**Kick-off: indoor robot with sonar**

The university robotics course needs a robot that students can build, program and take apart in the teaching workshop. It must find its way among furniture and people's feet. We will build one this year.

**Driving.** It turns on the spot inside a 300 mm circle, because the practice aisles are narrow. It reaches at least 0.2 m/s on a level floor, crosses 5 mm square door sills in either direction, and takes the 1:12 ramps between rooms. All floors are dry and indoors.

**Size.** At most 260 mm tall, to fit the lockers, and at most 1.7 kg. It carries no payload.

**Sensing.** Sonar covers the front 180 degrees in under a second, and also looks behind. Infrared sensing covers front, sides and rear. A push of 5 N at the front or rear must register as a collision.

**Power.** The logic supply is 7.2 V nominal. All cells are rechargeable AA, which we stock. A charge lasts a one-hour class. One switch shuts down motors and logic together.

**Must fit.** The course radios send at 315 MHz and receive at 418 MHz, with upright whips 114 and 89 mm long. Our download lead has a four-way plug at 2.54 mm pitch.

**Service.** A student reaches any battery or board plug within five minutes, using hand tools.

**Cost.** Aim for 400 euros in bought parts and material. Student labour is free but inexperienced.

**Maker.** We are a model-making workshop. There is no budget for moulds or dies, and our printers take nothing longer than 180 mm.

The designer's answer:

## What the floor asks of the drive

I size everything at the 1.7 kg limit, a weight of 16.7 N.

- **Ramp:** 16.7 / 12 = 1.4 N along the slope.
- **Sill:** a wheel of 41.1 mm radius meets a 5 mm edge with a lever of √(41.1² − 36.1²) = 19.6 mm. With half the weight on each wheel, that takes 8.35 × 19.6 = 164 N mm.
- **Knock:** the whole weight lands on one wheel with a shock factor of three, 50 N.

## Turning inside 300 mm

| Choice | Taken | Alternative | Why the alternative loses |
|---|---|---|---|
| Running gear | Two driven wheels at mid-length, with skids | The same wheels 60 mm from the tail, with one skid in front | At 255 mm long its nose swings 195 mm, a 390 mm circle |
| Skids | Rear rigid, front sprung | Both rigid | At the foot of a 1:12 ramp the wheels hang 3.2 mm clear |
| Drive | Hobby servos converted to endless rotation | Gearmotors with encoders and separate amplifiers | More units to buy; the cost aim decides |
| Front sonar | One pair on a panning servo | Fixed pairs | At an assumed 30° beam, 180° needs six pairs |
| Deck | Plywood | Printed | The deck is 240 mm long; the printers stop at 180 |

With the axle in the middle, the bumper pads are the furthest points from the turning centre, at about 133.5 mm. The turning circle is 267 mm.

## Wheels and what carries them

The servo turns at 55 rpm, so 0.2 m/s needs a wheel of at least 70 mm. A 76.2 mm model aircraft tyre with a 3 mm rubber tread gives 82.2 mm and 0.24 m/s.

Each servo is rated at 0.18 N m and stalls at 0.54 N m. The sill needs 0.164 N m. At the rated torque the two wheels push with 2 × 0.18 / 0.0411 = 8.8 N, against 1.4 N for the ramp plus skid drag.

The wheel's middle stands 28 mm outside the middle of its wall bearing. A splined coupler runs in a nylon bush in the wall, which is the wheel's main support. The bush is only 6 mm long and has 0.1 mm of play, so the servo's output bearing shares the tilting moment of 8.35 × 28 = 234 N mm. The steel axle steps down to 4 mm at the hub's inner end, 12.5 mm from the wheel's middle. In the knock case it sees 50 × 12.5 / 6.28 = 100 MPa, against a yield of about 240 for stainless 303. Rolling, it sees 8.35 × 12.5 / 6.28 = 17 MPa, which even tripled at the sharp step is far from fatigue.

## Skids that leave the wheels on the floor

The domes stand 86 mm ahead of the axle and 68 mm behind it. Each has a 16 mm radius and curves up to 5.4 mm, so a 5 mm sill meets the dome and not the rim.

The front skid slides 8 mm:

- The ramp's foot uses 86 / 12 = 7.2 mm.
- The rear skid on a sill uses 5 × 86 / 68 = 6.3 mm.

Its spring is preloaded to 1.4 N. On a level floor, with the mass balanced over the axle, the rear skid then carries at most 1.4 × 86 / 68 = 1.8 N, and at least 13.5 N stays on the wheels.

## Feeling a collision

A curved strip at each end stands on two springs and presses two switches. The springs give 0.7 N each at rest and 1.4 N at the 4 mm stop. The strikers have a 0.8 mm gap. A central push therefore trips both switches at about 2 × 0.84 + 2 × 0.5 = 2.7 N.

A push near one end tends to jam the guides. Each pin therefore runs through 17 mm of acetal, and the eye is 4.8 mm wide, so one end can go in alone. Pushed fully in, the strip still leads the deck's tail by 0.5 mm.

## Turret under 260 mm

The 114 mm whip on a deck 106 mm high reaches 220 mm. The mast carries the sender and tops out at 230 mm. The receiver sits lower, on the other end of a cross rod, in a cylinder that shades it from the sides.

I allow 70 g at a 55 mm radius, an inertia of 2.1 × 10⁻⁴ kg m². Reaching 300°/s in 0.1 s takes 0.011 N m; the pan servo is rated at 0.18. Its ball bearing carries the turret directly. The sweep takes 0.6 s plus starting and stopping.

## Materials a student workshop can shape

With one robot to build, nothing may need its own mould or die.

| Pieces | Material | Process and what it asks |
|---|---|---|
| Deck | Plywood, 3 mm | Routed, because its housings for the walls are only 1.5 mm deep |
| Base, walls, cross brace, fins, emitter stands | Plywood, 3 mm | Laser-cut; tabs locate the frame pieces |
| Servo mounts | Plywood, 9 mm | Laser-cut, then drilled |
| Corner braces, wheel shields | Galvanised steel | Laser-cut, one fold each |
| Spring brackets | Aluminium 5052-H32 | Laser-cut, folded, then drilled in a jig |
| Bumper strips | Aluminium 6061-T6 | Laser-cut and rolled |
| Skids | Acetal | Turned |
| Guide blocks | Acetal | Milled |
| Axles | Stainless 303 | Turned, with flats for the set screws |
| Couplers | Aluminium 6061-T6 | Turned, spline broached |
| Battery housings, hood, hubs, sonar shells | ABS | Printed, all under 180 mm |
| Striker lugs | Acrylic | Laser-cut, tapped |
| Boards | FR4 | Etched and soldered |

Servos, tyres, battery packs, switches, radios, transducers and fasteners are bought.

## Three packs and one switch

Motor noise and stall current should not reset the logic, so each load has its own pack: 4.8 V for the drives, 4.8 V for the turret and 7.2 V for the logic. All hold 2 Ah. Two stalled drives draw 3 A, inside their pack's 3.5 A fuse. A three-pole toggle cuts all three packs.

At a third of stall torque the drives draw about 1 A together, which gives two hours. The logic at 0.5 A runs for four. The turret's pack lasts 1.3 hours even at the pan servo's stall current of 1.5 A.

The servo packs' leads are 20 gauge, those of the servos and the logic pack 24, and most signal leads 28. Board plugs are keyed, and a battery's plug fits only a socket of its own voltage. The turret's leads hang in loops and draw slack through slots in the deck.

## Built in two halves, opened by two screws

1. Fit skids, bumpers and switches to the base.
2. Build each wall with its servo, coupler and axle, then stand it in the base.
3. Add the cross brace, battery housings, packs and lower boards.
4. Build the deck aside, plug in its leads and lower it.
5. Fit the turret, then the wheels.

For service, two screws free the deck. It lifts 60 mm on the slack of its leads, and packs and plugs are reached through the gap. To change a drive servo, the wheel and axle come off first.

## Check against the brief

- **Turning circle, 300 mm:** met, 267 mm.
- **Height, 260 mm:** met, 230 mm.
- **Mass, 1.7 kg:** budgeted at 1.3 kg. With all fittings it may approach 1.5 kg; to be weighed.
- **Speed, 0.2 m/s:** 0.24 m/s at the servo's stated speed; to be tested under load.
- **Sills and ramps:** torque and skid travel suffice. The wheels need a grip of about 0.54 at the sill's edge; to be tested both ways.
- **Sonar sweep:** 180° is met, as the turret pans 90° to each side. The time, 0.6 s plus starting, stopping and the wait for echoes, is to be tested.
- **Rear sonar and infrared:** fitted, with five emitters and five receivers; coverage to be tested.
- **Collision at 5 N:** 2.7 N at the strip's centre; its ends are to be tested. Missed at the outer corners: the strip is 191 mm wide and the robot 247, so a wheel can touch first. An edge above the strip's top, 54 mm from the floor, or an obstacle lower than 28 mm is not felt either. Before release, both strips must span the full 247 mm inside the 300 mm circle and reach lower and higher, clear of the ramp's foot and of the sensors' view, on guides that still slide when 5 N pushes at any edge. The model doesn't have these changes yet: it still shows the 191 mm strips, at their present height and on their present guides. Whether an edge above the deck must also be felt is a question for the course.
- **Supply:** met, 7.2 V logic and NiMH AA cells throughout.
- **One-hour class:** two hours by calculation; to be tested.
- **One switch:** met, with one pole of the toggle for each pack.
- **Radios and download lead:** met, with 315 MHz out on the 114 mm whip, 418 MHz in on the 89 mm one, and a four-way socket at 2.54 mm pitch.
- **Five-minute access:** to be tested with students.
- **Taking apart:** deck, turret, wheels, servos, bumpers and boards come off, but the plywood frame is glued. The course must say whether that is enough.
- **400 euros:** not costed. Converted servos, plywood and the absence of moulds and dies serve it. The parts list must be priced before ordering.

These trade-offs remain; those that carry a risk stay open:

- There are no encoders, so distance and heading drift.
- Each wheel overhangs a short bearing, so a hard knock of 50 × 28 = 1,400 N mm also loads the servo's output bearing; to be tested. Its share must be worked out first, and the bush lengthened if it is too much.
- Only friction in the gears and at the skids holds the robot on a slope. With the power off each wheel must hold 1.4 × 41.1 / 2 = 29 N mm; if it creeps on the ramp, it needs a brake.
- A full-speed collision carries 49 mJ and the springs absorb about 8, so the stops take the rest. The spring brackets, and the one screw that holds each guide block against the stop's push, must be worked out for those 41 mJ.
- The charging jack serves only the two servo packs; the logic pack is charged separately.
- The wiring is exposed and can catch on furniture; it needs a guard, which isn't in the model yet.

design.py (build123d, millimetres) builds the pieces and their assembly, and ends with product, the parts list, where each made piece names the folder of its shop programs. Its other words: bodies: what moves as one, the first standing still; joins: how the copies of a body hold; joints: a tree, each at 0 in the pose drawn; stops: copies that meet at the end of a range; followers: pushed along until they touch; rolls: how it runs on the floor; springs: their two ends; cables: drawn only; order: each copy with the way it comes from, and how far; show: about six seconds of the product at work; along: threaded on before the wire is fixed; yearly: how many are made in a year; spec: the ratings, loads, sizes and flows of such a product; drives: what moves each axis; tools: tool points with their payload. Part 1 of 3:

FILE: design.py
"""A two-wheeled indoor robot with a panning sonar turret. Front is +x, left is +y."""
import math

from build123d import *


# ---------------------------------------------------------------- sizes
# Plywood body
PLY, PLAY, BREAK = 3, 0.2, 0.3
M3_HOLE, M25_HOLE, M4_CORE, M3_CORE, M25_CORE, TAPPING_PILOT = 3.4, 2.7, 3.3, 2.5, 2.05, 2.3
RELIEF_L, RELIEF_D = 1.3, 3  # run-out of an M4 thread
SMALL_CLIP, LARGE_CLIP, CLIP_PLAY = (3.2, 7, 0.6), (5, 11, 0.7), 0.05  # DIN 6799: groove, outside, thickness
BASE_Z, DECK_TOP = 14, 106
BASE_TOP, DECK_Z = BASE_Z + PLY, DECK_TOP - PLY
WALL_OUT, WALL_FOOT, WALL_TAB, WALL_TONGUE, HOUSING = 77, 35, 30, 60, 1.5  # tongue and housing
WALL_IN = WALL_OUT - PLY
NOTCH_LOW, NOTCH_DEEP, NOTCH_HIGH = (WALL_FOOT, 52), (29.5, 62), (37, 72)  # the wall's edge: x, height
LOBE_WIDE, LOBE_TOP = (50, 86), (48, DECK_Z)
BASE_WINDOWS = [(4, 0, 34, 60), (-39, -20, 28, 56)]  # x, y, length, width; they save weight
DOWEL_D, DOWEL_HOLE, DOWEL_X, DOWEL_Z = 3, 3.1, 11, 23  # two dowels place each servo mount on its wall
CROSS_X, CROSS_H, CROSS_TAB, CROSS_TAB_Y, CROSS_WINDOW = 27.5, 30, 20, 12, (38, 16)
MOUNT_T, MOUNT_W, MOUNT_TOP, MOUNT_PILOT = 9, 32, 79.3, 1.6
RISER, RISER_T, RISER_AT = 18, 12, (-55, 44)

# Deck
DECK_W, SIDE_R, TAIL_R, NOSE_X, NOSE_R = 203, 110, 123, 117, 32
TAIL_CORNER, TAIL_NOTCH, NOSE_ROOT, NOSE_HALF = 37, 137.5, 23, 36  # degrees round their arcs
WIRE_ARC_AT, WIRE_ARC_R, WIRE_ARC_W = (37, 37), 22, 9.5
REAR_HOLE_AT, REAR_HOLE = (-107.5, 5), 8
DECK_WINDOW_AT, DECK_WINDOW = (25, 6), (8, 10)
FIN_AT, FIN_TURN, FIN_L, FIN_H, FIN_TAB = (-40, 56.5), -37, 48, 18, 20
STAND_W, STAND_EYE, STAND_TAB = 14, 8, 11
STANDS = [(-8, 92, 90), (-8, -92, -90), (89.5, 42.5, 25), (89.5, -42.5, -25), (-115.5, 0, 180)]  # x, y, heading
CANS = [(21, 94, 90), (21, -94, -90), (87, 45, 20), (87, -45, -20), (-114.5, -18, 180)]
CAN_W, CAN_H, CAN_DEEP, CAN_EYE, CAN_PLUG = 15, 14, 13, 7, 2.5
HOLDER_D, HOLDER_L, HOLDER_WAY, DECK_LAMP_AT = 7, 16, 7, (-18, 62)
RESISTOR_D, RESISTOR_L, RESISTOR_LEAD, WITH_RESISTOR = 2.3, 6.3, 2, (0, 1, 4)  # the side and rear emitters carry their own
PANEL_AT, PANEL_DX, PANEL_DY, BUSH_D, BUTTON_D, POLE_PITCH = (-71, 31), 12, 10.5, 6, 10, 4.7
SERIAL_AT, SERIAL_TURN, SERIAL_DIP, SERIAL_SIZE = (-98, 64, 64), 153, 28, (10.4, 2.6, 14)
ANTENNA_X, ANTENNA_YS, ANTENNA_LS, JACK_D, JACK_L = -81, (-41, -19), (114, 89), 6.35, 10
TUBE_D, TUBE_BORE, TUBE_L, TUBE_TILT, TUBE_BACK = 9, 7, 13, 18, (0.5, 5.5)
REAR_SONAR_AT, REAR_SONAR_D, REAR_SONAR_L, REAR_SONAR_PINS, REAR_SHELL_D, REAR_SADDLE = (-109, -47.5, 88.5), 18, 12, 10, 21.5, 10

# Bent metal: corner braces, shields over the wheels, spring brackets
BRACE_T, BRACE_R, BRACE_W, BRACE_LEG, BRACE_HOLE = 1.2, 2, 10, 23.5, 18.5
FOOT_BRACE_X, TOP_BRACE_X = 22, -3
SHIELD_T, SHIELD_R, SHIELD_SLOT, SHIELD_HOLE, SHIELD_TAPER = 0.8, 1, 10, 7.5, 2
LOWER_SHIELD = dict(leg=14, flange=15.5, angle=97, root=36, tip=24)
UPPER_SHIELD = dict(leg=12, flange=16.5, angle=108, root=25, tip=23)
BRACKET_T, BRACKET_R, BRACKET_W, BRACKET_FOOT, BRACKET_H, BRACKET_HOLES = 3, 3, 10, 30, 30, (17, 25)

# Standard servo: 40 x 20 case, 48 x 10 holes, 25-tooth spline of 5.9
SERVO_L, SERVO_W, SERVO_BELOW, SERVO_ABOVE, SERVO_NOSE = 40, 20, 27.5, 9.5, 10
LUG_L, LUG_T, LUG_PITCH, LUG_RIB = 54, 2.5, (48, 10), 1.5
SPLINE_D, SPLINE_TEETH, SPLINE_FROM, SPLINE_TO = 5.9, 25, 11, 15
SERVO_MID = SERVO_L / 2 - SERVO_NOSE
LUG_HOLES = [(SERVO_MID + i * LUG_PITCH[0] / 2, j * LUG_PITCH[1] / 2) for i in (-1, 1) for j in (-1, 1)]
SERVO_Y, SERVO_SCREW_D, SERVO_SCREW_L = WALL_IN - MOUNT_T - LUG_T, 2.2, 11.1

# Wheels
TYRE_R, TYRE_W, CROWN_W, WHEEL_Y = 38.1, 26, 11, 105
TREAD_T, TREAD_W, TREAD_WAIST, TREAD_HOLE, TREAD_POINT, TREAD_STUDS, TREAD_GAP = 3, 17.5, 9.5, 5, 1.2, 36, 0.2
AXLE_Z = TYRE_R + TREAD_T
HUB_R, HUB_BARREL, HUB_FACE, HUB_DISH, HUB_BOSS, HUB_BOSS_D, HUB_RIBS, RIB_T = 15.5, 10, 11, 6, 12.5, 9, 10, 1.2
HUB_SEAT = [(HUB_BARREL, 0), (HUB_BARREL, 3), (HUB_R, 9.5)]
ROD_D, ROD_HOLE, ROD_CHAMFER, FLAT = 4, 4.1, 0.4, 0.7
BUSH_BORE, BUSH_SPIGOT, BUSH_FLANGE, BUSH_L, RUNNING = 12, 15, 19, 6, 0.1  # the wheel's bearing in the wall
COUPLER_D, COUPLER_L, COUPLER_NOSE, COUPLER_SCREW = BUSH_BORE - RUNNING, 15, 2.4, 10.7
SOCKET_L, SPLINE_PLAY, WEB, WEB_HOLE, COUPLER_BORE, SPLINE_HEAD = 3.8, 0.02, 1, 3.2, 6, 1.65
COUPLER_FROM = SERVO_Y + SPLINE_TO - SOCKET_L
AXLE_FROM, AXLE_TO, AXLE_BUTT_D, AXLE_NECK_D, AXLE_FLAT = COUPLER_FROM + SOCKET_L + WEB + SPLINE_HEAD, 123.5, COUPLER_BORE - 0.04, 5, 6
AXLE_L, AXLE_BUTT_L, AXLE_HUB_FROM = AXLE_TO - AXLE_FROM, COUPLER_FROM + COUPLER_L - AXLE_FROM, WHEEL_Y - HUB_BOSS - AXLE_FROM
AXLE_FLATS = [(AXLE_BUTT_D / 2, COUPLER_FROM + COUPLER_SCREW - AXLE_FROM), (ROD_D / 2, AXLE_L - AXLE_FLAT / 2)]  # radius, middle
COLLAR_D, COLLAR_L, QUILL_D, QUILL_L = 9, 5, 6, 2 * HUB_BOSS  # quill

# Skids: the front one is sprung. It sets the robot back on the rear one, and gives way to steps and 1:12 ramps
SKID_X, SKID_D, SKID_DOME, SKID_HEAD, SKID_NECK, SKID_HOLE = 68, 24, 16, 6, 14, 8  # each dome reaches above a 5 mm sill
SKID_RIM = SKID_DOME - math.sqrt(SKID_DOME ** 2 - (SKID_D / 2) ** 2)
SKID_TRAVEL, SKID_STEP, SKID_BORE, SKID_EYE, SKID_TAIL = BASE_Z - SKID_HEAD, 22, 12, 7, 3
SKID_SPRING = dict(outer=8.4, wire=0.5, active_coils=7, fitted_length=16, free_length=25)  # 1.4 N at rest, 2.7 N at the stop
CUP_D, CUP_FLANGE, CUP_FLANGE_T, CUP_ROOF = 16, 22, 2, SKID_STEP + SKID_SPRING["fitted_length"]
CUP_TOP = CUP_ROOF + 4

# Bumpers
BUMPER_Z, STRIP_X, STRIP_R, STRIP_T, STRIP_H, STRIP_HALF = 41, 127.5, 135, 1.5, 25, 45  # pushed right in, it still leads the deck's tail
STRIP_IN, STRIP_CENTRE = STRIP_R - STRIP_T, STRIP_X - STRIP_R
PAD_ANGLE, PAD_D, PAD_T, PAD_EDGE, PAD_STEM = 27, 26, 4.5, 3.5, 1.4
CAP_ANGLE, CAP_D, CAP_T, CAP_EDGE, CAP_STEM = 37, 12, 2.5, 1, 4.5
STEM_D, STEM_HOLE = 4, 4.2
TRAVEL, SPRING_Y, SEAT_X, SEAT_W, SEAT_H = 4, 56, 107, 10, 16
SEAT_DEEP = [STRIP_CENTRE + math.sqrt(STRIP_IN ** 2 - (SPRING_Y + s * SEAT_W / 2) ** 2) - SEAT_X for s in (-1, 1)]  # at its inner and outer edge
SEAT_SCREW_ANGLE, SEAT_SCREW_PITCH, PAD_POCKET = 25.5, 11, (5.5, 1)  # two screws under each pad
PAD_POCKETS = [(STRIP_R * math.sin(math.radians(SEAT_SCREW_ANGLE - PAD_ANGLE)), s * SEAT_SCREW_PITCH / 2) for s in (-1, 1)]
BUMPER_SPRING = dict(outer=8.2, wire=0.5, active_coils=7, fitted_length=12, free_length=16)  # 0.7 N at rest, 1.4 N at the stop
SPRING_FITTED = BUMPER_SPRING["fitted_length"]
BRACKET_X = SEAT_X - SPRING_FITTED
GUIDE_D, GUIDE_COLLAR, GUIDE_COLLAR_T, GUIDE_STUD, GUIDE_TAIL, GUIDE_SLOT = 4, 7, 2, 5.3, 3, (0.8, 1)
BLOCK_L, BLOCK_UP, BLOCK_DOWN, BLOCK_SCREW, NOSE_HOLE, GUIDE_EYE = 8, 5, 11, 8, 7, (4.8, 4.2)
NOSE_L, GUIDE_SHANK = BRACKET_T + SPRING_FITTED - GUIDE_COLLAR_T - TRAVEL, SPRING_FITTED + BRACKET_T + BLOCK_L
STRIKER_Y, STRIKER_OFF, STRIKER_GAP, LUG_W, LUG_H, LUG_DOWN = 36, 4, 0.8, 7, 10, 7
STRIKER_R = STRIP_IN - STRIKER_OFF
STRIKER_ANGLE = math.degrees(math.asin(STRIKER_Y / STRIKER_R))
STRIKER_X = STRIP_CENTRE + math.sqrt(STRIKER_R ** 2 - STRIKER_Y ** 2)
SWITCH_X, SWITCH_L, SWITCH_W, SWITCH_H, SWITCH_PITCH, PLUNGER_D = 87, 24, 16, 10, 10, 4  # plunger
PLUNGER_X = STRIKER_X - 1.5 - STRIKER_GAP
SWITCH_TAG, TAG_PITCH = (8, 4), 3

# Turret
PAN_X, PAN_SPACER, FOAM_T, FOAM_L, FOAM_W = 60, 3, 4, 57, 33  # the lugs squeeze the foam by a quarter, down to the spacers
PAN_Z = DECK_TOP + PAN_SPACER
HORN_D, HORN_T, HORN_TOP, POST_OFF = 21, 2.5, PAN_Z + 16.5, 7.5
STUB_D, STUB_L, SPIGOT_L, STUB_THREAD = 6, 7, 6, 6.5
JOINER_D, JOINER_L, JOINER_BORE, JOINER_EYE, JOINER_SCREW, JOINER_CHAMFER = 9, 16.5, 6.5, 10.5, 3.3, 0.5
POST_X, ROD_Z = PAN_X - POST_OFF, HORN_TOP + STUB_L + JOINER_EYE
MAST_Y, CYLINDER_Y, ROD_L, RING_D, RING_L, SPACER_D = -25, 28, 62, 8, 7, 6
RING_GROOVES, RING_GROOVE = (1.4, 4.5), (1.1, 0.6)
SPACER_L = -MAST_Y - JOINER_D - RING_L
WRAP_L, SLEEVE_D, SLEEVE_L, SLEEVE_THREAD, WIRE_D, WIRE_HOLE, WIRE_FREE, WIRE_IN, NECK_D = 15, 9.5, 17, 6.5, 2, 2.05, 14, 5, 6.5
SLEEVE_Z = ROD_Z + JOINER_EYE + STUB_L + WRAP_L
HEAD_Z = SLEEVE_Z + SLEEVE_L + WIRE_FREE + STUB_L
SONAR_D, SONAR_L, SONAR_PINS, SONAR_PIN_L, SHELL_D, SHELL_BACK = 22.5, 10.5, 12, 3, 25.2, 6.3
SONAR_PLAY = 0.3
SONAR_SEAT = SONAR_D + SONAR_PLAY
STRAP_L, STRAP_H, STRAP_W, STRAP_WALL = 24, 6.5, 17.5, 1.3
CYLINDER_D, CYLINDER_L, CYLINDER_WALL, CYLINDER_TILT, CYLINDER_TOE = 29, 39, 1.8, 6.5, 8
EAR_D, EAR_L, EAR_ARC, EAR_AT, TAB_D, TAB_T, TAB_ARC = 35.5, 13, 50, 110, 37, 2, 46
SNOUT_D, SNOUT_BORE, SNOUT_L, SNOUT_SLIT = 15, 6, 44, 1.6
SNOUT_FROM, SPOKE_L, SPOKE_T, SLIT_L = 20, 8, 1.6, 14  # spokes
PLUG_L, TAIL_L, TAIL_W, TAIL_H, TAIL_EYE, TAIL_MOUTH = 4, 27, 9, 16, 5.5, 2.2

# Batteries and their housings
PACK_W, PACK_H, CELL_D, SKIN = 29, 51, 14.5, 2
CRADLE_H, CRADLE_FLOOR, CRADLE_PITCH = 13, 3, 19
PATCH, PATCH_X = (20, 8), -4  # hook-and-loop under each pack, as thick as the floor round it
CRADLES = [(52, 39, 45), (48, -45, -90)]
BOX_X, BOX_L, BOX_W, BOX_H, BOX_R, BOX_PITCH, LID_T, LID_SPIGOT, LID_HOLE = -79, 37, 51, 62, 10, 22, 3, 6, 10  # the lid's hole passes the pack's JST XH plug
BARB, BARB_L, BARB_DOWN, LID_RIB = 0.7, 10, 3.8, 3  # the lid snaps into the long walls, which give 0.5
SCALLOP_W, SCALLOP_DEEP, NAIL_GAP = 20, 28, 1.5  # finger and thumb reach 20 down the pack's ends; the lid's tongues close the openings
HOOD_X, HOOD_L, HOOD_W, HOOD_R, HOOD_PITCH, HOOD_SKIN = 86, 32, 42, 12, 32, 1.6

# Circuit boards, on hook-and-loop tape
BOARD_T, LONG_BOARD, SQUARE_BOARD, MAIN_BOARD = 1.6, (46, 72), (45, 45), (64, 64)
BOARD_MARGIN, MAIN_X, MAIN_SPACER, NYLON_D = 3.4, 4, 5, 5
TAPE_T, TAPE_STRIP, TAPE_SQUARE = 5, (14, 50), (18, 18)
SENDER_AT, SENSOR_AT, SENSOR_YAW, SENSOR_ROLL = (-4, 1), (92.5, 0, 63), -8, -5
RECEIVER_AT, EMITTER_AT, POWER_AT, POWER_TURN, RADIO_Z = (54.5, 58), (3.5, 56), (-56, 46.5), -18, 60
LAMP_AT, LAMP_D, LAMP_H = (0, -30), 10, 31
PITCH = 2.54
# Every plug is keyed and latched: pitch and mated height of Molex KK 254 and JST PH, XH and VH. Each battery's plug fits only a socket of its own voltage.
# The controller's three four-way plugs (lamps, receiver, download) are of three series, so none fits another's socket.
PLUGS = {"KK": (PITCH, 14), "PH": (2, 8), "XH": (2.5, 10), "VH": (3.96, 16.5)}
HEADERS = {  # x, y, direction of the row, pins, kind
    "Controller board": {"J1": (-27.5, 19, 90, 2, "XH"), "J2": (-28, -19, 270, 2, "PH"), "J3": (-14, -28, 0, 6, "PH"), "J4": (1.5, -27.5, 0, 4, "XH"), "J5": (-28, -7, 270, 5, "PH"),
                         "J6": (28, 0, 90, 8, "PH"), "J7": (28, -18, 270, 3, "PH"), "J8": (28, 18, 90, 4, "PH"), "J9": (-10, 28, 180, 8, "PH"), "J10": (12, 28, 180, 4, "KK")},
    "Sender board": {"J1": (19, 23, 90, 4, "KK"), "J2": (13, -25.5, 0, 2, "KK"), "J3": (11, 31, 0, 2, "KK")},
    "Sensor board": {"J1": (16, 15, 90, 8, "KK"), "J2": (6, -31, 0, 3, "KK"), "J3": (-7, -31, 180, 3, "KK"), "J4": (8, 31, 0, 3, "KK"), "J5": (-4, 31, 180, 3, "KK"),
                     "J6": (-17, -22, 90, 2, "KK"), "J7": (-17, 21, 90, 2, "KK"), "J8": (16, -22, 90, 2, "KK"), "J9": (16, -1, 90, 2, "KK")},
    "Receiver board": {"J1": (11.5, -2, 90, 4, "KK"), "J2": (3, 28, 0, 2, "KK"), "J3": (19, -5, 270, 2, "KK"), "J4": (19, 2, 270, 2, "KK"), "J5": (19, 23, 270, 2, "PH"), "J6": (11.5, 28, 0, 2, "PH")},
    "Emitter board": {"J1": (-18.5, -4, 90, 3, "KK"), "J2": (0, 18.5, 0, 10, "KK")},
    "Power board": {"J1": (16.5, 9.5, 90, 2, "VH"), "J2": (16.5, -0.5, 90, 2, "VH"), "J3": (-16.5, 6, 270, 4, "VH"), "J4": (-9, 18.5, 0, 2, "KK"), "J5": (4, 18.5, 0, 5, "PH"),
                    "J6": (9.5, -18.5, 0, 3, "KK"), "J7": (0, -18.5, 0, 3, "KK"), "J8": (-9.5, -18.5, 0, 3, "KK")},
    "Radio board": {"J1": (-2, 18.5, 0, 8, "PH"), "J2": (-11, 1, 180, 4, "PH"), "J3": (19, 9, 270, 3, "PH"), "J4": (12, 9, 270, 3, "PH"), "J5": (10, 0.5, 0, 3, "PH"),
                    "J6": (18.5, -1, 90, 2, "PH"), "J7": (-19, 8, 90, 2, "PH")},
}

UP, DOWN, AHEAD, ASTERN, LEFT, RIGHT = (0, 0, 1), (0, 0, -1), (1, 0, 0), (-1, 0, 0), (0, 1, 0), (0, -1, 0)
ON_FLOOR = (Align.CENTER, Align.CENTER, Align.MIN)
HANGING = (Align.CENTER, Align.CENTER, Align.MAX)


def polar(radius, degrees, centre=(0, 0)):
    return (centre[0] + radius * math.cos(math.radians(degrees)), centre[1] + radius * math.sin(math.radians(degrees)))


def at(origin, z=UP, x=None):
    """A place whose own z and x axes point the given ways."""
    return Plane(origin, x_dir=x or (LEFT if abs(z[0]) > 0.9 else AHEAD), z_dir=z).location


def on(x, y, z, heading=0):
    return Pos(x, y, z) * Rot(0, 0, heading)


def half_section(*points):
    """The half section (radius, height) of a round piece, ready to revolve about Z."""
    with BuildSketch(Plane.XZ) as section:
        Polygon(*points, align=None)
    return section.sketch


def tube(outside, bore, length):
    with BuildPart() as p:
        Cylinder(outside / 2, length, align=ON_FLOOR)
        Hole(bore / 2)
    return p.part


def groove_section(r, z, clip):
    """Up a shaft of radius r, through the groove of an E-clip that lies on z."""
    root, top = clip[0] / 2, z + clip[2] + CLIP_PLAY
    return [(r, z), (root, z), (root, top), (r, top)]


def drill_point(d):
    return d / 2 / math.tan(math.radians(59))


def rims(part, z):
    return part.edges().filter_by(GeomType.CIRCLE).filter_by_position(Axis.Z, z - 0.01, z + 0.01).sort_by(SortBy.RADIUS)


def board_holes(size):
    return [(i * (size[0] / 2 - BOARD_MARGIN), j * (size[1] / 2 - BOARD_MARGIN)) for i in (-1, 1) for j in (-1, 1)]


# ---------------------------------------------------------------- places
SIDES = (1, -1)
TURNS = [Rot(0, 0, 0), Rot(0, 0, 180)]  # left and right, or front and rear
FLIP = Rot(180, 0, 0)
FACING = at((0, 0, 0), AHEAD)  # z forward, y up

WALLS = [at((0, y, 0), RIGHT) for y in (WALL_OUT, -WALL_IN)]
MOUNTS = [at((0, y, 0), RIGHT) for y in (WALL_IN, MOUNT_T - WALL_IN)]
DRIVES = [t * at((0, SERVO_Y, AXLE_Z), LEFT, UP) for t in TURNS]
AXES = [t * at((0, 0, AXLE_Z), LEFT) for t in TURNS]
COUPLERS = [a * Pos(0, 0, COUPLER_FROM) for a in AXES]
BUSHES = [a * Pos(0, 0, WALL_IN) for a in AXES]
DOWELS = [a * Pos(s * DOWEL_X, AXLE_Z - DOWEL_Z, WALL_IN - MOUNT_T) for a in AXES for s in SIDES]
WHEELS = [a * Pos(0, 0, WHEEL_Y) for a in AXES]
HUBS = [w * f for w in WHEELS for f in (FLIP, Pos())]
COLLARS = [w * Pos(0, 0, HUB_BOSS) for w in WHEELS]
SERVO_SCREWS = [d * Pos(x, y, 0) * FLIP for d in DRIVES for x, y in LUG_HOLES]
SPLINE_SCREWS = [c * Pos(0, 0, SOCKET_L + WEB) for c in COUPLERS]
AXLE_SCREWS = [c * at((AXLE_BUTT_D / 2 - FLAT + 4, 0, COUPLER_SCREW), AHEAD) for c in COUPLERS]
COLLAR_SCREWS = [c * at((ROD_D / 2 - FLAT + 3, 0, COLLAR_L / 2), AHEAD) for c in COLLARS]

FOOT_BRACES = [t * on(i * FOOT_BRACE_X, WALL_IN, BASE_TOP, 90) for t in TURNS for i in SIDES]
TOP_BRACES = [at((TOP_BRACE_X, s * WALL_IN, DECK_Z), DOWN, (0, s, 0)) for s in SIDES]
SHIELD_Z = DECK_Z - BRACE_HOLE
LOWER_SHIELDS = [t * at((0, WALL_OUT, SHIELD_Z - SHIELD_HOLE), LEFT, DOWN) for t in TURNS]
UPPER_SHIELDS = [t * at((0, WALL_OUT + SHIELD_T, SHIELD_Z + SHIELD_HOLE), LEFT, UP) for t in TURNS]
WALL_SCREWS = [b * at((PLY, 0, BRACE_HOLE), AHEAD) for b in FOOT_BRACES]
WALL_NUTS = [b * at((-BRACE_T, 0, BRACE_HOLE), ASTERN) for b in FOOT_BRACES]
SHIELD_SCREWS = [b * at((-BRACE_T, 0, BRACE_HOLE), ASTERN) for b in TOP_BRACES]
SHIELD_NUTS = [b * at((PLY + 2 * SHIELD_T, 0, BRACE_HOLE), AHEAD) for b in TOP_BRACES]
FOOT_SCREWS = [b * Pos(-BRACE_HOLE, 0, -PLY) * FLIP for b in FOOT_BRACES]
FOOT_NUTS = [b * Pos(-BRACE_HOLE, 0, BRACE_T) for b in FOOT_BRACES]
DECK_WASHERS = [b * Pos(-BRACE_HOLE, 0, -PLY) * FLIP for b in TOP_BRACES]
DECK_SCREWS = [w * Pos(0, 0, 0.5) for w in DECK_WASHERS]
DECK_NUTS = [b * Pos(-BRACE_HOLE, 0, BRACE_T) for b in TOP_BRACES]

STRIPS = [t * Pos(STRIP_CENTRE, 0, BUMPER_Z) for t in TURNS]
PADS = [b * Rot(0, 0, s * PAD_ANGLE) * at((STRIP_R, 0, 0), AHEAD, (0, s, 0)) for b in STRIPS for s in SIDES]
CAPS = [b * Rot(0, 0, s * CAP_ANGLE) * at((STRIP_R, 0, 0), AHEAD) for b in STRIPS for s in SIDES]
LUGS = [b * Rot(0, 0, s * STRIKER_ANGLE) * Pos(STRIKER_R, 0, -LUG_DOWN) for b in STRIPS for s in SIDES]
STRIKERS = [p * Pos(0, 0, LUG_H) for p in LUGS]
SEATS = [t * at((SEAT_X, s * SPRING_Y, BUMPER_Z), ASTERN, (0, s, 0)) for t in TURNS for s in SIDES]
SEAT_HOLES = [Rot(0, 0, s * SEAT_SCREW_ANGLE) * at((STRIP_R, 0, j * SEAT_SCREW_PITCH / 2), AHEAD) for s in SIDES for j in SIDES]  # in the strip
SEAT_SCREWS = [b * h for b in STRIPS for h in SEAT_HOLES]
SEAT_TAPS = [SEATS[0].inverse() * p for p in SEAT_SCREWS[:2]]  # in the seat
BLOCKS = [t * Pos(BRACKET_X - BRACKET_T, s * SPRING_Y, BUMPER_Z) * FACING for t in TURNS for s in SIDES]
BLOCK_SCREWS = [p * Pos(0, -BLOCK_SCREW, BRACKET_T) for p in BLOCKS]
GUIDE_CLIPS = [p * Pos(0, 0, -BLOCK_L) * FLIP for p in BLOCKS]
BRACKETS = [t * Pos(BRACKET_X, s * SPRING_Y, BASE_TOP) for t in TURNS for s in SIDES]
BRACKET_SCREWS = [b * Pos(-x, 0, BRACKET_T) for b in BRACKETS for x in BRACKET_HOLES]
BRACKET_NUTS = [b * Pos(-x, 0, -PLY) * FLIP for b in BRACKETS for x in BRACKET_HOLES]
SWITCHES = [t * Pos(SWITCH_X, s * STRIKER_Y, BASE_TOP) for t in TURNS for s in SIDES]
PLUNGERS = [p * at((PLUNGER_X - SWITCH_X, 0, SWITCH_H / 2), AHEAD) for p in SWITCHES]
SWITCH_HOLES = [(-7, SWITCH_PITCH / 2), (7, -SWITCH_PITCH / 2)]
SWITCH_SCREWS = [p * Pos(x, y, -PLY) * FLIP for p in SWITCHES for x, y in SWITCH_HOLES]
SWITCH_NUTS = [p * Pos(x, y, SWITCH_H) for p in SWITCHES for x, y in SWITCH_HOLES]

CRADLE_PLACES = [on(x, y, BASE_TOP, a) for x, y, a in CRADLES]
PACKS = [c * Pos(0, 0, CRADLE_FLOOR) for c in CRADLE_PLACES]
BOX = Pos(BOX_X, 0, BASE_TOP)
FLOOR_SCREWS = [c * Pos(0, s * CRADLE_PITCH / 2, CRADLE_FLOOR) for c in CRADLE_PLACES for s in SIDES] + [BOX * Pos(-5, s * BOX_PITCH / 2, CRADLE_FLOOR) for s in SIDES]
LID = BOX * Pos(0, 0, BOX_H)
PATCHES = [*CRADLE_PLACES, BOX * Pos(PATCH_X, 0, 0)]
FLOOR_NUTS = [p * Pos(0, 0, -CRADLE_FLOOR - PLY) * FLIP for p in FLOOR_SCREWS]
FRONT_SKID, REAR_SKID = Pos(HOOD_X, 0, 0), Pos(-SKID_X, 0, 0)
SKID_SCREW = REAR_SKID * Pos(0, 0, BASE_TOP)
HOOD = Pos(HOOD_X, 0, BASE_TOP)
HOOD_SCREWS = [HOOD * Pos(0, s * HOOD_PITCH / 2, -PLY) * FLIP for s in SIDES]

FINS = [on(FIN_AT[0], s * FIN_AT[1], DECK_TOP, s * FIN_TURN) for s in SIDES]
STAND_PLACES = [on(x, y, DECK_TOP, a) * FACING * Pos(0, 0, -PLY / 2) for x, y, a in STANDS]
PANEL = {name: Pos(PANEL_AT[0] + i * PANEL_DX, PANEL_AT[1] + j * PANEL_DY, DECK_TOP) for name, i, j in (("power", 1, 1), ("mode", -1, 1), ("jack", 1, -1), ("button", -1, -1), ("lamp", 0, 0))}
PANEL_NUTS = [PANEL[name] for name in ("power", "mode", "jack")]
HOLDERS = [p * Pos(0, STAND_EYE, PLY) for p in STAND_PLACES] + [Pos(DECK_LAMP_AT[0], s * DECK_LAMP_AT[1], DECK_TOP) for s in SIDES] + [PANEL["lamp"]]
LEDS = [h * Pos(0, 0, -5) for h in HOLDERS]
RESISTORS = [HOLDERS[k] * Pos(PITCH / 2, 0, -HOLDER_L) * FLIP for k in WITH_RESISTOR]
SERIAL = on(*SERIAL_AT, SERIAL_TURN) * Rot(0, SERIAL_DIP, 0) * FACING
CAN_PLACES = [on(x, y, DECK_Z - CAN_EYE, a) * FACING for x, y, a in CANS]
ANTENNAS = [on(ANTENNA_X, y, DECK_TOP, 180) for y in ANTENNA_YS]
TUBE_SEATS = [Pos(WIRE_ARC_AT[0], s * (WIRE_ARC_AT[1] + WIRE_ARC_R), DECK_Z) for s in SIDES]
TUBE_IN_SEAT = Pos(TUBE_BACK[0], 0, TUBE_BACK[1]) * Rot(0, -TUBE_TILT, 0) * FACING
TUBES = [p * TUBE_IN_SEAT for p in TUBE_SEATS]
REAR_SONAR = on(*REAR_SONAR_AT, 180) * FACING * Pos(0, 0, -REAR_SONAR_L)

PAN = Pos(PAN_X, 0, PAN_Z)
PAN_SCREWS = [PAN * Pos(x, y, LUG_T) for x, y in LUG_HOLES]
PAN_SPACERS = [Pos(PAN_X + x, y, DECK_TOP) for x, y in LUG_HOLES]
PAN_NUTS = [Pos(PAN_X + x, y, DECK_Z) * FLIP for x, y in LUG_HOLES]
JOINERS = [Pos(POST_X, 0, ROD_Z - JOINER_EYE), Pos(POST_X, MAST_Y, ROD_Z + JOINER_EYE) * FLIP, Pos(POST_X, MAST_Y, HEAD_Z)]
STUBS = [j * Pos(0, 0, -STUB_L) for j in JOINERS]
SIDE_SCREWS = [j * at((ROD_D / 2 + 3, 0, JOINER_SCREW), AHEAD) for j in JOINERS]
END_SCREWS = [j * Pos(0, 0, JOINER_EYE + ROD_D / 2 + 4) for j in JOINERS]
CROSS_ROD = at((POST_X, MAST_Y - JOINER_D / 2, ROD_Z), LEFT)
HEAD = Pos(POST_X, MAST_Y, HEAD_Z + JOINER_SCREW) * FACING
ROD_IN_TAIL = Pos(0, 0, -TAIL_EYE) * Rot(0, CYLINDER_TOE, 0)
CYLINDER = Pos(POST_X, CYLINDER_Y, ROD_Z) * Rot(0, CYLINDER_TILT, 0) * FACING * ROD_IN_TAIL.inverse()
SONARS = [HEAD * Pos(0, 0, SHELL_BACK), CYLINDER * on(0, 0, PLUG_L, 90)]

BOARDS = {
    "Controller board": Pos(MAIN_X, 0, DECK_Z - MAIN_SPACER) * FLIP,
    "Sender board": Pos(*SENDER_AT, DECK_TOP + TAPE_T),
    "Sensor board": Pos(*SENSOR_AT) * Rot(SENSOR_ROLL, 0, 0) * Rot(0, 0, SENSOR_YAW),
    "Receiver board": at((RECEIVER_AT[0], CRADLES[1][1] - PACK_W / 2 - TAPE_T, RECEIVER_AT[1]), RIGHT),
    "Emitter board": on(*CRADLES[0][:2], EMITTER_AT[1], CRADLES[0][2]) * FACING * Pos(EMITTER_AT[0], 0, PACK_W / 2 + TAPE_T),
    "Power board": on(*POWER_AT, BASE_TOP + RISER_T + TAPE_T, POWER_TURN),
    "Radio board": on(BOX_X - BOX_L / 2 - TAPE_T, 0, RADIO_Z, 180) * FACING,
}
UNDER = {name: place * Pos(0, 0, -TAPE_T) for name, place in BOARDS.items()}
RISER_PLACE = on(*RISER_AT, BASE_TOP, POWER_TURN)
TAPE_STRIPS = [UNDER["Sender board"] * Pos(s * 14, 0, 0) for s in SIDES]
TAPE_SQUARES = [UNDER["Sensor board"] * Pos(-4, 0, 0), UNDER["Receiver board"] * Pos(CRADLES[1][0] - RECEIVER_AT[0], -2, 0), UNDER["Emitter board"] * Pos(-EMITTER_AT[0], 4, 0),
                RISER_PLACE * Pos(0, 0, RISER_T), UNDER["Radio board"] * Pos(0, 8, 0), UNDER["Radio board"] * Pos(0, -12, 0)]
MAIN_HOLES = [(MAIN_X + x, y) for x, y in board_holes(MAIN_BOARD)]
MAIN_SPACERS = [Pos(x, y, DECK_Z) * FLIP for x, y in MAIN_HOLES]
MAIN_SCREWS = [Pos(x, y, DECK_TOP) for x, y in MAIN_HOLES]
MAIN_NUTS = [p * Pos(0, 0, MAIN_SPACER + BOARD_T) for p in MAIN_SPACERS]
POWER_SCREWS = [BOARDS["Power board"] * Pos(x, y, BOARD_T) for x, y in board_holes(SQUARE_BOARD) if x > 0]  # either side of the packs' plugs
POWER_SPACERS = [p * Pos(0, 0, -BOARD_T - TAPE_T - RISER_T) for p in POWER_SCREWS]
POWER_NUTS = [p * Pos(0, 0, -PLY) * FLIP for p in POWER_SPACERS]
PING_LAMP = BOARDS["Sender board"] * Pos(*LAMP_AT, BOARD_T)


# ---------------------------------------------------------------- plywood
def make_deck():
    side_centre, nose_centre = (0, DECK_W / 2 - SIDE_R), (NOSE_X - NOSE_R, 0)
    nose, root = polar(NOSE_R, NOSE_HALF, nose_centre), polar(SIDE_R, NOSE_ROOT, side_centre)
    notch, corner = polar(SIDE_R, TAIL_NOTCH, side_centre), polar(TAIL_R, 180 - TAIL_CORNER)
    with BuildPart() as p:
        with BuildSketch() as plan:
            with BuildLine():
                RadiusArc((NOSE_X, 0), nose, -NOSE_R)
                Line(nose, root)
                RadiusArc(root, notch, -SIDE_R)
                Line(notch, corner)
                RadiusArc(corner, (-TAIL_R, 0), -TAIL_R)
                mirror(about=Plane.XZ)
            make_face()
            for (x, y), radius in ((root, 40), (notch, 6), (corner, 3)):
                fillet([v for v in plan.vertices() if math.dist((v.X, abs(v.Y)), (x, y)) < 0.01], radius)
        extrude(amount=PLY)
        with BuildSketch():
            with Locations((PAN_X + SERVO_MID, 0)):
                RectangleRounded(SERVO_L + 0.8, SERVO_W + 0.8, 1.6)
            with Locations(DECK_WINDOW_AT):
                RectangleRounded(*DECK_WINDOW, 1.6)
            for s in SIDES:
                with Locations(on(FIN_AT[0], s * FIN_AT[1], 0, s * FIN_TURN)):
                    SlotCenterToCenter(FIN_TAB, PLY + PLAY)
            with Locations(*[on(x, y, 0, a + 90) for x, y, a in STANDS]):
                SlotCenterToCenter(STAND_TAB, PLY + PLAY)
            for s in SIDES:
                SlotArc(Edge.make_three_point_arc(*[(x, s * y) for x, y in (polar(WIRE_ARC_R, a, WIRE_ARC_AT) for a in (0, 45, 90))]), WIRE_ARC_W)
            for d, places in ((M3_HOLE, DECK_SCREWS), (M25_HOLE, PAN_SCREWS + MAIN_SCREWS), (HOLDER_D, HOLDERS[5:]), (BUSH_D + PLAY, PANEL_NUTS),
                              (BUTTON_D + PLAY, [PANEL["button"]]), (6.5, ANTENNAS), (REAR_HOLE, [Pos(*REAR_HOLE_AT)])):
                with Locations(*[(q.position.X, q.position.Y) for q in places]):
                    Circle(d / 2)
        extrude(amount=PLY, mode=Mode.SUBTRACT)
        with BuildSketch():  # housings for the walls' tongues
            with GridLocations(0, WALL_OUT + WALL_IN, 1, 2):
                SlotCenterToCenter(WALL_TONGUE, PLY + PLAY)
        extrude(amount=HOUSING, mode=Mode.SUBTRACT)
    return p.part


def make_base():
    with BuildPart() as p:
        with BuildSketch():
            SlotCenterToCenter(2 * WALL_FOOT, 2 * WALL_OUT)
            with GridLocations(0, 2 * WALL_OUT, 1, 2):
                Rectangle(WALL_TAB + PLAY, 2 * PLY, mode=Mode.SUBTRACT)
            with Locations(*[(CROSS_X + PLY / 2, s * (CROSS_TAB_Y + CROSS_TAB / 2)) for s in SIDES]):
                Rectangle(PLY + PLAY, CROSS_TAB + PLAY, mode=Mode.SUBTRACT)
            for x, y, length, width in BASE_WINDOWS:
                with Locations((x, y)):
                    RectangleRounded(length, width, 8, mode=Mode.SUBTRACT)
            for d, places in ((M3_HOLE, FOOT_SCREWS + BRACKET_SCREWS + FLOOR_SCREWS + HOOD_SCREWS + [SKID_SCREW]), (M25_HOLE, SWITCH_SCREWS + POWER_SCREWS), (CUP_D + PLAY, [FRONT_SKID])):
                with Locations(*[(q.position.X, q.position.Y) for q in places]):
                    Circle(d / 2, mode=Mode.SUBTRACT)
        extrude(amount=PLY)
    return p.part


def make_side_wall():
    """Drawn flat: x forward, y the height above the floor."""
    with BuildPart() as p:
        with BuildSketch():
            with BuildLine():
                Polyline((0, BASE_Z), (WALL_TAB / 2, BASE_Z), (WALL_TAB / 2, BASE_TOP), (WALL_FOOT, BASE_TOP), NOTCH_LOW)
                ThreePointArc(NOTCH_LOW, NOTCH_DEEP, NOTCH_HIGH)
                ThreePointArc(NOTCH_HIGH, LOBE_WIDE, LOBE_TOP)
                Polyline(LOBE_TOP, (WALL_TONGUE / 2, DECK_Z), (WALL_TONGUE / 2, DECK_Z + HOUSING - PLAY), (0, DECK_Z + HOUSING - PLAY))
                mirror(about=Plane.YZ)
            make_face()
            with Locations((0, AXLE_Z)):
                Circle((BUSH_SPIGOT + PLAY) / 2, mode=Mode.SUBTRACT)
            with Locations(*[(s * DOWEL_X, DOWEL_Z) for s in SIDES]):
                Circle(DOWEL_HOLE / 2, mode=Mode.SUBTRACT)
            with Locations((TOP_BRACE_X, SHIELD_Z), *[(s * FOOT_BRACE_X, BASE_TOP + BRACE_HOLE) for s in SIDES]):
                Circle(M3_HOLE / 2, mode=Mode.SUBTRACT)
        extrude(amount=PLY)
    return p.part


def make_cross_brace():
    with BuildPart() as p:
        with BuildSketch():
            Rectangle(2 * WALL_IN, CROSS_H, align=(Align.CENTER, Align.MIN))
            with GridLocations(2 * CROSS_TAB_Y + CROSS_TAB, 0, 2, 1):
                Rectangle(CROSS_TAB, 2 * PLY)
            with Locations((0, CROSS_H / 2)):
                with GridLocations(CROSS_WINDOW[0] + 8, 0, 3, 1):
                    RectangleRounded(*CROSS_WINDOW, 5, mode=Mode.SUBTRACT)
        extrude(amount=PLY)
    return p.part


def make_servo_mount():
    with BuildPart() as p:
        with BuildSketch():
            with Locations((0, BASE_TOP)):
                Rectangle(MOUNT_W, MOUNT_TOP - BASE_TOP, align=(Align.CENTER, Align.MIN))
            with Locations((0, AXLE_Z + SERVO_MID)):
                Rectangle(SERVO_W + 2 * PLAY, SERVO_L + 2 * PLAY, mode=Mode.SUBTRACT)
                Rectangle(LUG_RIB + 3 * PLAY, LUG_PITCH[0] + 3 * PLAY, mode=Mode.SUBTRACT)
        extrude(amount=MOUNT_T)
        with Locations(*[(y, AXLE_Z + x) for x, y in LUG_HOLES]):
            Hole(MOUNT_PILOT / 2)
        with Locations(*[(s * DOWEL_X, DOWEL_Z) for s in SIDES]):
            Hole(DOWEL_HOLE / 2)
    return p.part


def make_riser():
    with BuildPart() as p:
        with BuildSketch():
            RectangleRounded(RISER, RISER, 2)
        extrude(amount=RISER_T)
    return p.part


def make_fin():
    with BuildPart() as p:
        with BuildSketch():
            with BuildLine():
                ThreePointArc((FIN_L / 2, 0), (0, FIN_H), (-FIN_L / 2, 0))
                Line((-FIN_L / 2, 0), (FIN_L / 2, 0))
            make_face()
            Rectangle(FIN_TAB, 2 * PLY)
        extrude(amount=PLY)
    return p.part


def make_emitter_stand():
    with BuildPart() as p:
        with BuildSketch():
            Rectangle(STAND_W, STAND_EYE, align=(Align.CENTER, Align.MIN))
            Rectangle(STAND_TAB, 2 * PLY)
            with Locations((0, STAND_EYE)):
                Circle(STAND_W / 2)
                Circle(HOLDER_D / 2, mode=Mode.SUBTRACT)
        extrude(amount=PLY)
    return p.part


# ---------------------------------------------------------------- bent metal
def angle_section(leg, flange, angle, t, r):
    """A leg that lies along -x, a bend of inside radius r, and a straight flange folded up by the angle."""
    centre = (-(r + t), r + t)
    outer, inner = polar(r + t, angle - 90, centre), polar(r, angle - 90, centre)
    with BuildSketch(Plane.XZ) as section:
        with BuildLine():
            Polyline((centre[0], t), (-leg, t), (-leg, 0), (centre[0], 0))
            RadiusArc((centre[0], 0), outer, -(r + t))
            Polyline(outer, polar(flange, angle, outer), polar(flange, angle, inner), inner)
            RadiusArc(inner, (centre[0], t), r)
        make_face()
    return section.sketch


def make_corner_brace():
    section = angle_section(BRACE_LEG, BRACE_LEG - BRACE_R - BRACE_T, 90, BRACE_T, BRACE_R)
    with BuildPart() as p:
        extrude(section, amount=BRACE_W / 2, both=True)
        with Locations((-BRACE_HOLE, 0, BRACE_T), at((0, 0, BRACE_HOLE), AHEAD)):
            Hole(M3_HOLE / 2, BRACE_T)
    return p.part


def make_spring_bracket():
    section = angle_section(BRACKET_FOOT, BRACKET_H - BRACKET_R - BRACKET_T, 90, BRACKET_T, BRACKET_R)
    with BuildPart() as p:
        extrude(section, amount=BRACKET_W / 2, both=True)
        with Locations(*[(-x, 0, BRACKET_T) for x in BRACKET_HOLES]):
            Hole(M3_HOLE / 2, BRACKET_T)
        for d, down in ((NOSE_HOLE, 0), (M3_HOLE, BLOCK_SCREW)):  # for the guide block
            with Locations(at((0, 0, BUMPER_Z - BASE_TOP - down), AHEAD)):
                Hole(d / 2, BRACKET_T)
    return p.part


def shield(leg, flange, angle, root, tip):
    section = angle_section(leg, flange, angle, SHIELD_T, SHIELD_R)
    x, z = polar(SHIELD_R + SHIELD_T, angle - 90, (-(SHIELD_R + SHIELD_T), SHIELD_R + SHIELD_T))
    along = polar(1, angle)
    with BuildPart() as p:
        extrude(section, amount=root / 2, both=True)
        with BuildSketch(Plane((x, 0, z), x_dir=(along[0], 0, along[1]), z_dir=(-along[1], 0, along[0]))):
            for s in SIDES:
                Polygon(*[(SHIELD_TAPER, s * root / 2), (flange, s * tip / 2), (flange, s * root / 2)][::s], align=None)
        extrude(amount=SHIELD_T, mode=Mode.SUBTRACT)
        with BuildSketch():
            with Locations((-SHIELD_HOLE, 0)):
                SlotOverall(SHIELD_SLOT, M3_HOLE, rotation=90)
        extrude(amount=SHIELD_T, mode=Mode.SUBTRACT)
    return p.part


def make_lower_shield():
    return shield(**LOWER_SHIELD)


def make_upper_shield():
    return shield(**UPPER_SHIELD)


# ---------------------------------------------------------------- drives and wheels
def spline_teeth(play=0.0):
    return [polar(SPLINE_D / 2 + play - 0.25 * (k % 2), 180 * k / SPLINE_TEETH) for k in range(2 * SPLINE_TEETH)]


def spline_section(play=0.0):
    with BuildSketch() as section:
        Polygon(*spline_teeth(play), align=None)
    return section.sketch

def make_servo():
    """The output axis is z; the lugs lie on z = 0."""
    with BuildPart() as p:
        with BuildSketch(Plane.XY.offset(-SERVO_BELOW)):
            with Locations((SERVO_MID, 0)):
                RectangleRounded(SERVO_L, SERVO_W, 1.5)
        extrude(amount=SERVO_BELOW + SERVO_ABOVE - 2.5)
        chamfer(p.edges().group_by(Axis.Z)[0] + p.edges().group_by(Axis.Z)[-1], 0.7)
        with BuildSketch(Plane.XY.offset(SERVO_ABOVE - 2.5)):  # gear cover
            with Locations((SERVO_MID - 1.5, 0)):
                Rectangle(SERVO_L - 5, SERVO_W - 2)
        with BuildSketch(Plane.XY.offset(SERVO_ABOVE)):
            with Locations((SERVO_MID - 3, 0)):
                Rectangle(SERVO_L - 11, SERVO_W - 5)
        loft()
        Cylinder(6.5, SPLINE_FROM, align=ON_FLOOR)
        with BuildSketch():
            with Locations((SERVO_MID, 0)):
                RectangleRounded(LUG_L, SERVO_W - 1.5, 1.5)
            with Locations(*LUG_HOLES):
                Circle(M25_HOLE / 2, mode=Mode.SUBTRACT)
        extrude(amount=LUG_T)
        with BuildSketch(Plane.XZ):  # a rib between the holes of each lug
            with Locations((SERVO_MID, LUG_T)):
                Trapezoid(LUG_PITCH[0], 3, 35, align=(Align.CENTER, Align.MIN))
        extrude(amount=LUG_RIB / 2, both=True)
        with BuildSketch(Plane.XY.offset(-SERVO_BELOW + 5), Plane.XY.offset(-4)):  # seams of the three-part case
            with Locations((SERVO_MID, 0)):
                Rectangle(SERVO_L + 2, SERVO_W + 2)
                RectangleRounded(SERVO_L - 0.6, SERVO_W - 0.6, 1.2, mode=Mode.SUBTRACT)
        extrude(amount=0.4, mode=Mode.SUBTRACT)
        with Locations((0, 0, SPLINE_FROM)):
            Hole(SPLINE_D / 2 + 0.05, 9.05)
    return p.part


def make_servo_output():
    teeth = Pos(0, 0, SPLINE_FROM) * spline_section()
    with BuildPart() as p:
        with Locations((0, 0, SPLINE_FROM)):
            Cylinder(SPLINE_D / 2, 9, align=HANGING)
        extrude(teeth, amount=SPLINE_TO - SPLINE_FROM)
        with Locations((0, 0, SPLINE_TO)):
            Hole(1.5, 6)
    return p.part


def make_wall_bush():
    """The coupler runs in it, so that the wall bears the wheel's load"""
    with BuildPart() as p:
        Cylinder(BUSH_SPIGOT / 2, PLY, align=ON_FLOOR)
        with Locations((0, 0, PLY)):
            Cylinder(BUSH_FLANGE / 2, BUSH_L - PLY, align=ON_FLOOR)
        Hole(BUSH_BORE / 2)
        chamfer(rims(p, 0) + rims(p, BUSH_L)[-1:], BREAK)
    return p.part


def make_coupler():
    """Its socket has the servo's 25-tooth spline of 5.9; the servo's M3 centre screw clamps its web on the spline's end."""
    teeth = spline_section(SPLINE_PLAY)
    with BuildPart() as p:
        Cylinder(COUPLER_D / 2, COUPLER_L, align=ON_FLOOR)
        fillet(rims(p, COUPLER_L), COUPLER_NOSE)
        Hole(WEB_HOLE / 2)
        with Locations((0, 0, COUPLER_L)):
            Hole(COUPLER_BORE / 2, COUPLER_L - SOCKET_L - WEB)
        with Locations(at((COUPLER_D / 2, 0, COUPLER_SCREW), AHEAD)):
            Hole(1.5, COUPLER_D / 2)
        chamfer(rims(p, 0)[-1:] + rims(p, COUPLER_L)[:1], BREAK)
        extrude(teeth, amount=SOCKET_L, mode=Mode.SUBTRACT)
        Cone(SPLINE_D / 2 + BREAK, SPLINE_D / 2 - BREAK, 2 * BREAK, align=ON_FLOOR, mode=Mode.SUBTRACT)
    return p.part


def make_axle():
    """Its butt stands on the head of the coupler's screw and keeps it from backing out."""
    r, butt, neck, c = ROD_D / 2, AXLE_BUTT_D / 2, AXLE_NECK_D / 2, ROD_CHAMFER
    section = half_section((0, 0), (butt - c, 0), (butt, c), (butt, AXLE_BUTT_L - c), (neck, AXLE_BUTT_L), (neck, AXLE_HUB_FROM), (r, AXLE_HUB_FROM), (r, AXLE_L - c), (r - c, AXLE_L), (0, AXLE_L))
    with BuildPart() as p:
        revolve(section, Axis.Z)
        with Locations(*[(radius, 0, z) for radius, z in AXLE_FLATS]):
            Box(2 * FLAT, AXLE_BUTT_D, AXLE_FLAT, mode=Mode.SUBTRACT)
    return p.part


def make_collar():
    """Its knurled quill is glued through both hub halves and centres them; its set screw bears on the axle's flat."""
    with BuildPart() as p:
        Cylinder(COLLAR_D / 2, COLLAR_L, align=ON_FLOOR)
        Cylinder(QUILL_D / 2, QUILL_L, align=HANGING)
        Hole(ROD_HOLE / 2)
        chamfer(rims(p, COLLAR_L) + rims(p, -QUILL_L), BREAK)
        with Locations(at((COLLAR_D / 2, 0, COLLAR_L / 2), AHEAD)):
            Hole(1.5, COLLAR_D / 2)
    return p.part


def make_hub_half():
    boss = HUB_BOSS_D / 2
    section = half_section((0, 0), *HUB_SEAT, (HUB_R, HUB_FACE - 0.5), (HUB_R - 0.7, HUB_FACE), (HUB_R - 2, HUB_FACE), (HUB_BARREL + 0.5, HUB_FACE - 1.2),
                           (HUB_BARREL - 0.5, HUB_DISH), (boss, HUB_DISH), (boss, HUB_BOSS), (0, HUB_BOSS))
    with BuildPart() as p:
        revolve(section, Axis.Z)
        with BuildSketch(*[Plane.XZ.rotated((0, 0, 360 * k / HUB_RIBS)) for k in range(HUB_RIBS)]):
            Polygon((boss - 1, HUB_DISH - 1), (HUB_BARREL + 0.6, HUB_DISH - 1), (HUB_BARREL + 0.6, HUB_FACE - 2), (boss - 1, HUB_FACE - 0.5), align=None)
        extrude(amount=RIB_T / 2, both=True)
        Hole((QUILL_D + PLAY) / 2)
        chamfer(rims(p, 0)[:1] + rims(p, HUB_BOSS)[:1], ROD_CHAMFER)
    return p.part


def make_tyre():
    shoulder = (TYRE_R - 4.6, TYRE_W / 2 - 3)
    with BuildPart() as p:
        with BuildSketch(Plane.XZ):
            with BuildLine():
                Polyline(*HUB_SEAT, (HUB_R + 0.3, HUB_FACE - 0.5))
                ThreePointArc((HUB_R + 0.3, HUB_FACE - 0.5), (24, TYRE_W / 2), shoulder)
                RadiusArc(shoulder, (TYRE_R, CROWN_W / 2), 14)
                Line((TYRE_R, CROWN_W / 2), (TYRE_R, 0))
                mirror(about=Plane.XZ)
            make_face()
            with Locations(*[(r, s * z) for r, z in (shoulder, (TYRE_R - 1.9, 7.9)) for s in SIDES]):  # tread grooves
                Circle(0.45, mode=Mode.SUBTRACT)
        revolve(axis=Axis.Z)
    return p.part


def tread_openings():
    """One pitch of the band, laid flat: a round hole between two scallops, which leave the pointed studs."""
    half = math.pi * (TYRE_R + TREAD_T / 2) / TREAD_STUDS - TREAD_POINT / 2
    with BuildSketch() as openings:
        Circle(TREAD_HOLE / 2)
        for s in SIDES:
            with BuildLine():
                bottom = ThreePointArc((-2, s * (TREAD_WAIST / 2 + 1.4)), (0, s * TREAD_WAIST / 2), (2, s * (TREAD_WAIST / 2 + 1.4)))
                Polyline(bottom @ 1, (half, s * TREAD_W / 2), (half, s * TREAD_W), (-half, s * TREAD_W), (-half, s * TREAD_W / 2), bottom @ 0)
            make_face()
    return openings.sketch


def make_tread():
    openings = tread_openings()
    planes = [Plane((*polar(TYRE_R - 1, a), 0), x_dir=(*polar(1, a + 90), 0), z_dir=(*polar(1, a), 0)) for a in (360 * (k + 0.5) / TREAD_STUDS for k in range(TREAD_STUDS))]
    with BuildPart() as p:
        Cylinder(TYRE_R + TREAD_T, TREAD_W)
        Hole(TYRE_R)
        with BuildSketch(*planes):
            add(openings)
        extrude(amount=TREAD_T + 2, mode=Mode.SUBTRACT)
        with Locations((TYRE_R, 0, 0)):  # the butt joint
            Box(3 * TREAD_T, TREAD_GAP, TREAD_W, mode=Mode.SUBTRACT)
    return p.part


def skid(*stem):
    """A domed head with its tip at the origin, under a stem of the given half section."""
    with BuildPart() as p:
        with BuildSketch(Plane.XZ):
            with BuildLine():
                RadiusArc((0, 0), (SKID_D / 2, SKID_RIM), -SKID_DOME)
                Polyline((SKID_D / 2, SKID_RIM), (SKID_D / 2, SKID_HEAD), *stem, (0, 0))
            make_face()
        revolve(axis=Axis.Z)
    return p.part


def make_front_skid():
    low, high, top = (SKID_BORE - PLAY) / 2, (SKID_EYE - PLAY) / 2, CUP_TOP + SKID_TAIL
    return skid((low, SKID_HEAD), (low, SKID_STEP - BREAK), (low - BREAK, SKID_STEP), (high, SKID_STEP), *groove_section(high, CUP_TOP, LARGE_CLIP), (high, top - BREAK), (high - BREAK, top), (0, top))


def make_rear_skid():
    pilot = TAPPING_PILOT / 2
    return skid((SKID_NECK / 2, SKID_HEAD), (SKID_NECK / 2, BASE_Z), (pilot, BASE_Z), (pilot, BASE_Z - SKID_HOLE), (0, BASE_Z - SKID_HOLE - drill_point(TAPPING_PILOT)))


def make_skid_cup():
    """Guides the front skid at its mouth and its roof, and holds the spring; drawn at its height above the floor"""
    r, bore, eye, flange = CUP_D / 2, SKID_BORE / 2, SKID_EYE / 2, BASE_TOP + CUP_FLANGE_T
    section = half_section((bore + BREAK, BASE_Z), (r - BREAK, BASE_Z), (r, BASE_Z + BREAK), (r, BASE_TOP), (CUP_FLANGE / 2, BASE_TOP), (CUP_FLANGE / 2, flange), (r, flange),
                           (r, CUP_TOP), (eye, CUP_TOP), (eye, CUP_ROOF), (bore, CUP_ROOF), (bore, BASE_Z + BREAK))
    with BuildPart() as p:
        revolve(section, Axis.Z)
    return p.part


def coil(outer, wire, fitted_length, **rest):
    return tube(outer, outer - 2 * wire, fitted_length)


def make_skid_spring():
    return coil(**SKID_SPRING)


# ---------------------------------------------------------------- bumpers
def make_bumper_strip():
    """Curved about z."""
    end = STRIP_HALF - math.degrees(STRIP_H / 2 / STRIP_R)
    with BuildPart() as p:
        with BuildSketch(Plane.XZ.rotated((0, 0, -STRIP_HALF - 1))):
            with Locations((STRIP_R - STRIP_T / 2, 0)):
                Rectangle(STRIP_T, STRIP_H)
        revolve(axis=Axis.Z, revolution_arc=2 * STRIP_HALF + 2)
        for s in SIDES:
            with BuildSketch(Plane.YZ.rotated((0, 0, s * end)).offset(STRIP_IN - 3)):
                with Locations((s * STRIP_H / 2, 0)):
                    Rectangle(STRIP_H, 2 * STRIP_H)
                Circle(STRIP_H / 2, mode=Mode.SUBTRACT)
            extrude(amount=6, mode=Mode.SUBTRACT)
        with Locations(*[Rot(0, 0, s * a) * at((STRIP_R, 0, 0), AHEAD) for a in (PAD_ANGLE, CAP_ANGLE) for s in SIDES]):
            Hole(STEM_HOLE / 2, 2 * STRIP_T)
        with Locations(*SEAT_HOLES):
            Hole(M25_HOLE / 2, 2 * STRIP_T)
    return p.part


def stud(d, t, edge, stem):
    with BuildPart() as p:
        Cylinder(d / 2, t, align=ON_FLOOR)
        fillet(rims(p, t), edge)
        Cylinder(STEM_D / 2, stem, align=HANGING)
        chamfer(rims(p, -stem), BREAK)
    return p.part


def make_bumper_pad():
    """Two pockets in its back cover the heads of the seat's screws."""
    blank, (d, deep) = stud(PAD_D, PAD_T, PAD_EDGE, PAD_STEM), PAD_POCKET
    with BuildPart() as p:
        add(blank)
        with Locations(*PAD_POCKETS):
            Cylinder(d / 2, deep, align=ON_FLOOR, mode=Mode.SUBTRACT)
            with Locations((0, 0, deep)):
                Cone(d / 2, 0, drill_point(d), align=ON_FLOOR, mode=Mode.SUBTRACT)
    return p.part


def make_bumper_cap():
    return stud(CAP_D, CAP_T, CAP_EDGE, CAP_STEM)


def make_spring_seat():
    """A wedge that two screws through the strip hold and clock; the guide pin screws into its face"""
    with BuildPart() as p:
        with BuildSketch(Plane.XZ):
            Polygon((-SEAT_W / 2, 0), (-SEAT_W / 2, -SEAT_DEEP[0]), (SEAT_W / 2, -SEAT_DEEP[1]), (SEAT_W / 2, 0), align=None)
        extrude(amount=SEAT_H / 2, both=True)
        Hole(GUIDE_D / 2)
        with Locations(*SEAT_TAPS):
            Hole(1.25, SEAT_H)
    return p.part


def make_striker_lug():
    with BuildPart() as p:
        with BuildSketch():
            Circle(LUG_W / 2)
            Rectangle(2 * STRIKER_OFF, LUG_W, align=(Align.MIN, Align.CENTER))
            with Locations((-STRIKER_R, 0)):
                Circle(STRIP_IN, mode=Mode.INTERSECT)
        extrude(amount=LUG_H)
        Hole(1.5)
    return p.part


def make_guide_pin():
    """M4 stud, a collar that centres the spring and is the inner stop, and a shank whose E-clip is the outer stop"""
    r, collar, c, end = GUIDE_D / 2, GUIDE_COLLAR / 2, ROD_CHAMFER, GUIDE_SHANK + GUIDE_TAIL
    section = half_section((0, -GUIDE_STUD), (r - c, -GUIDE_STUD), (r, c - GUIDE_STUD), (r, -RELIEF_L), (RELIEF_D / 2, -RELIEF_L), (RELIEF_D / 2, 0), (collar, 0), (collar, GUIDE_COLLAR_T),
                           (r, GUIDE_COLLAR_T), *groove_section(r, GUIDE_SHANK, SMALL_CLIP), (r, end - c), (r - c, end), (0, end))
    with BuildPart() as p:
        revolve(section, Axis.Z)
        with Locations((0, 0, end)):
            Box(GUIDE_D + 1, *GUIDE_SLOT, align=HANGING, mode=Mode.SUBTRACT)
    return p.part
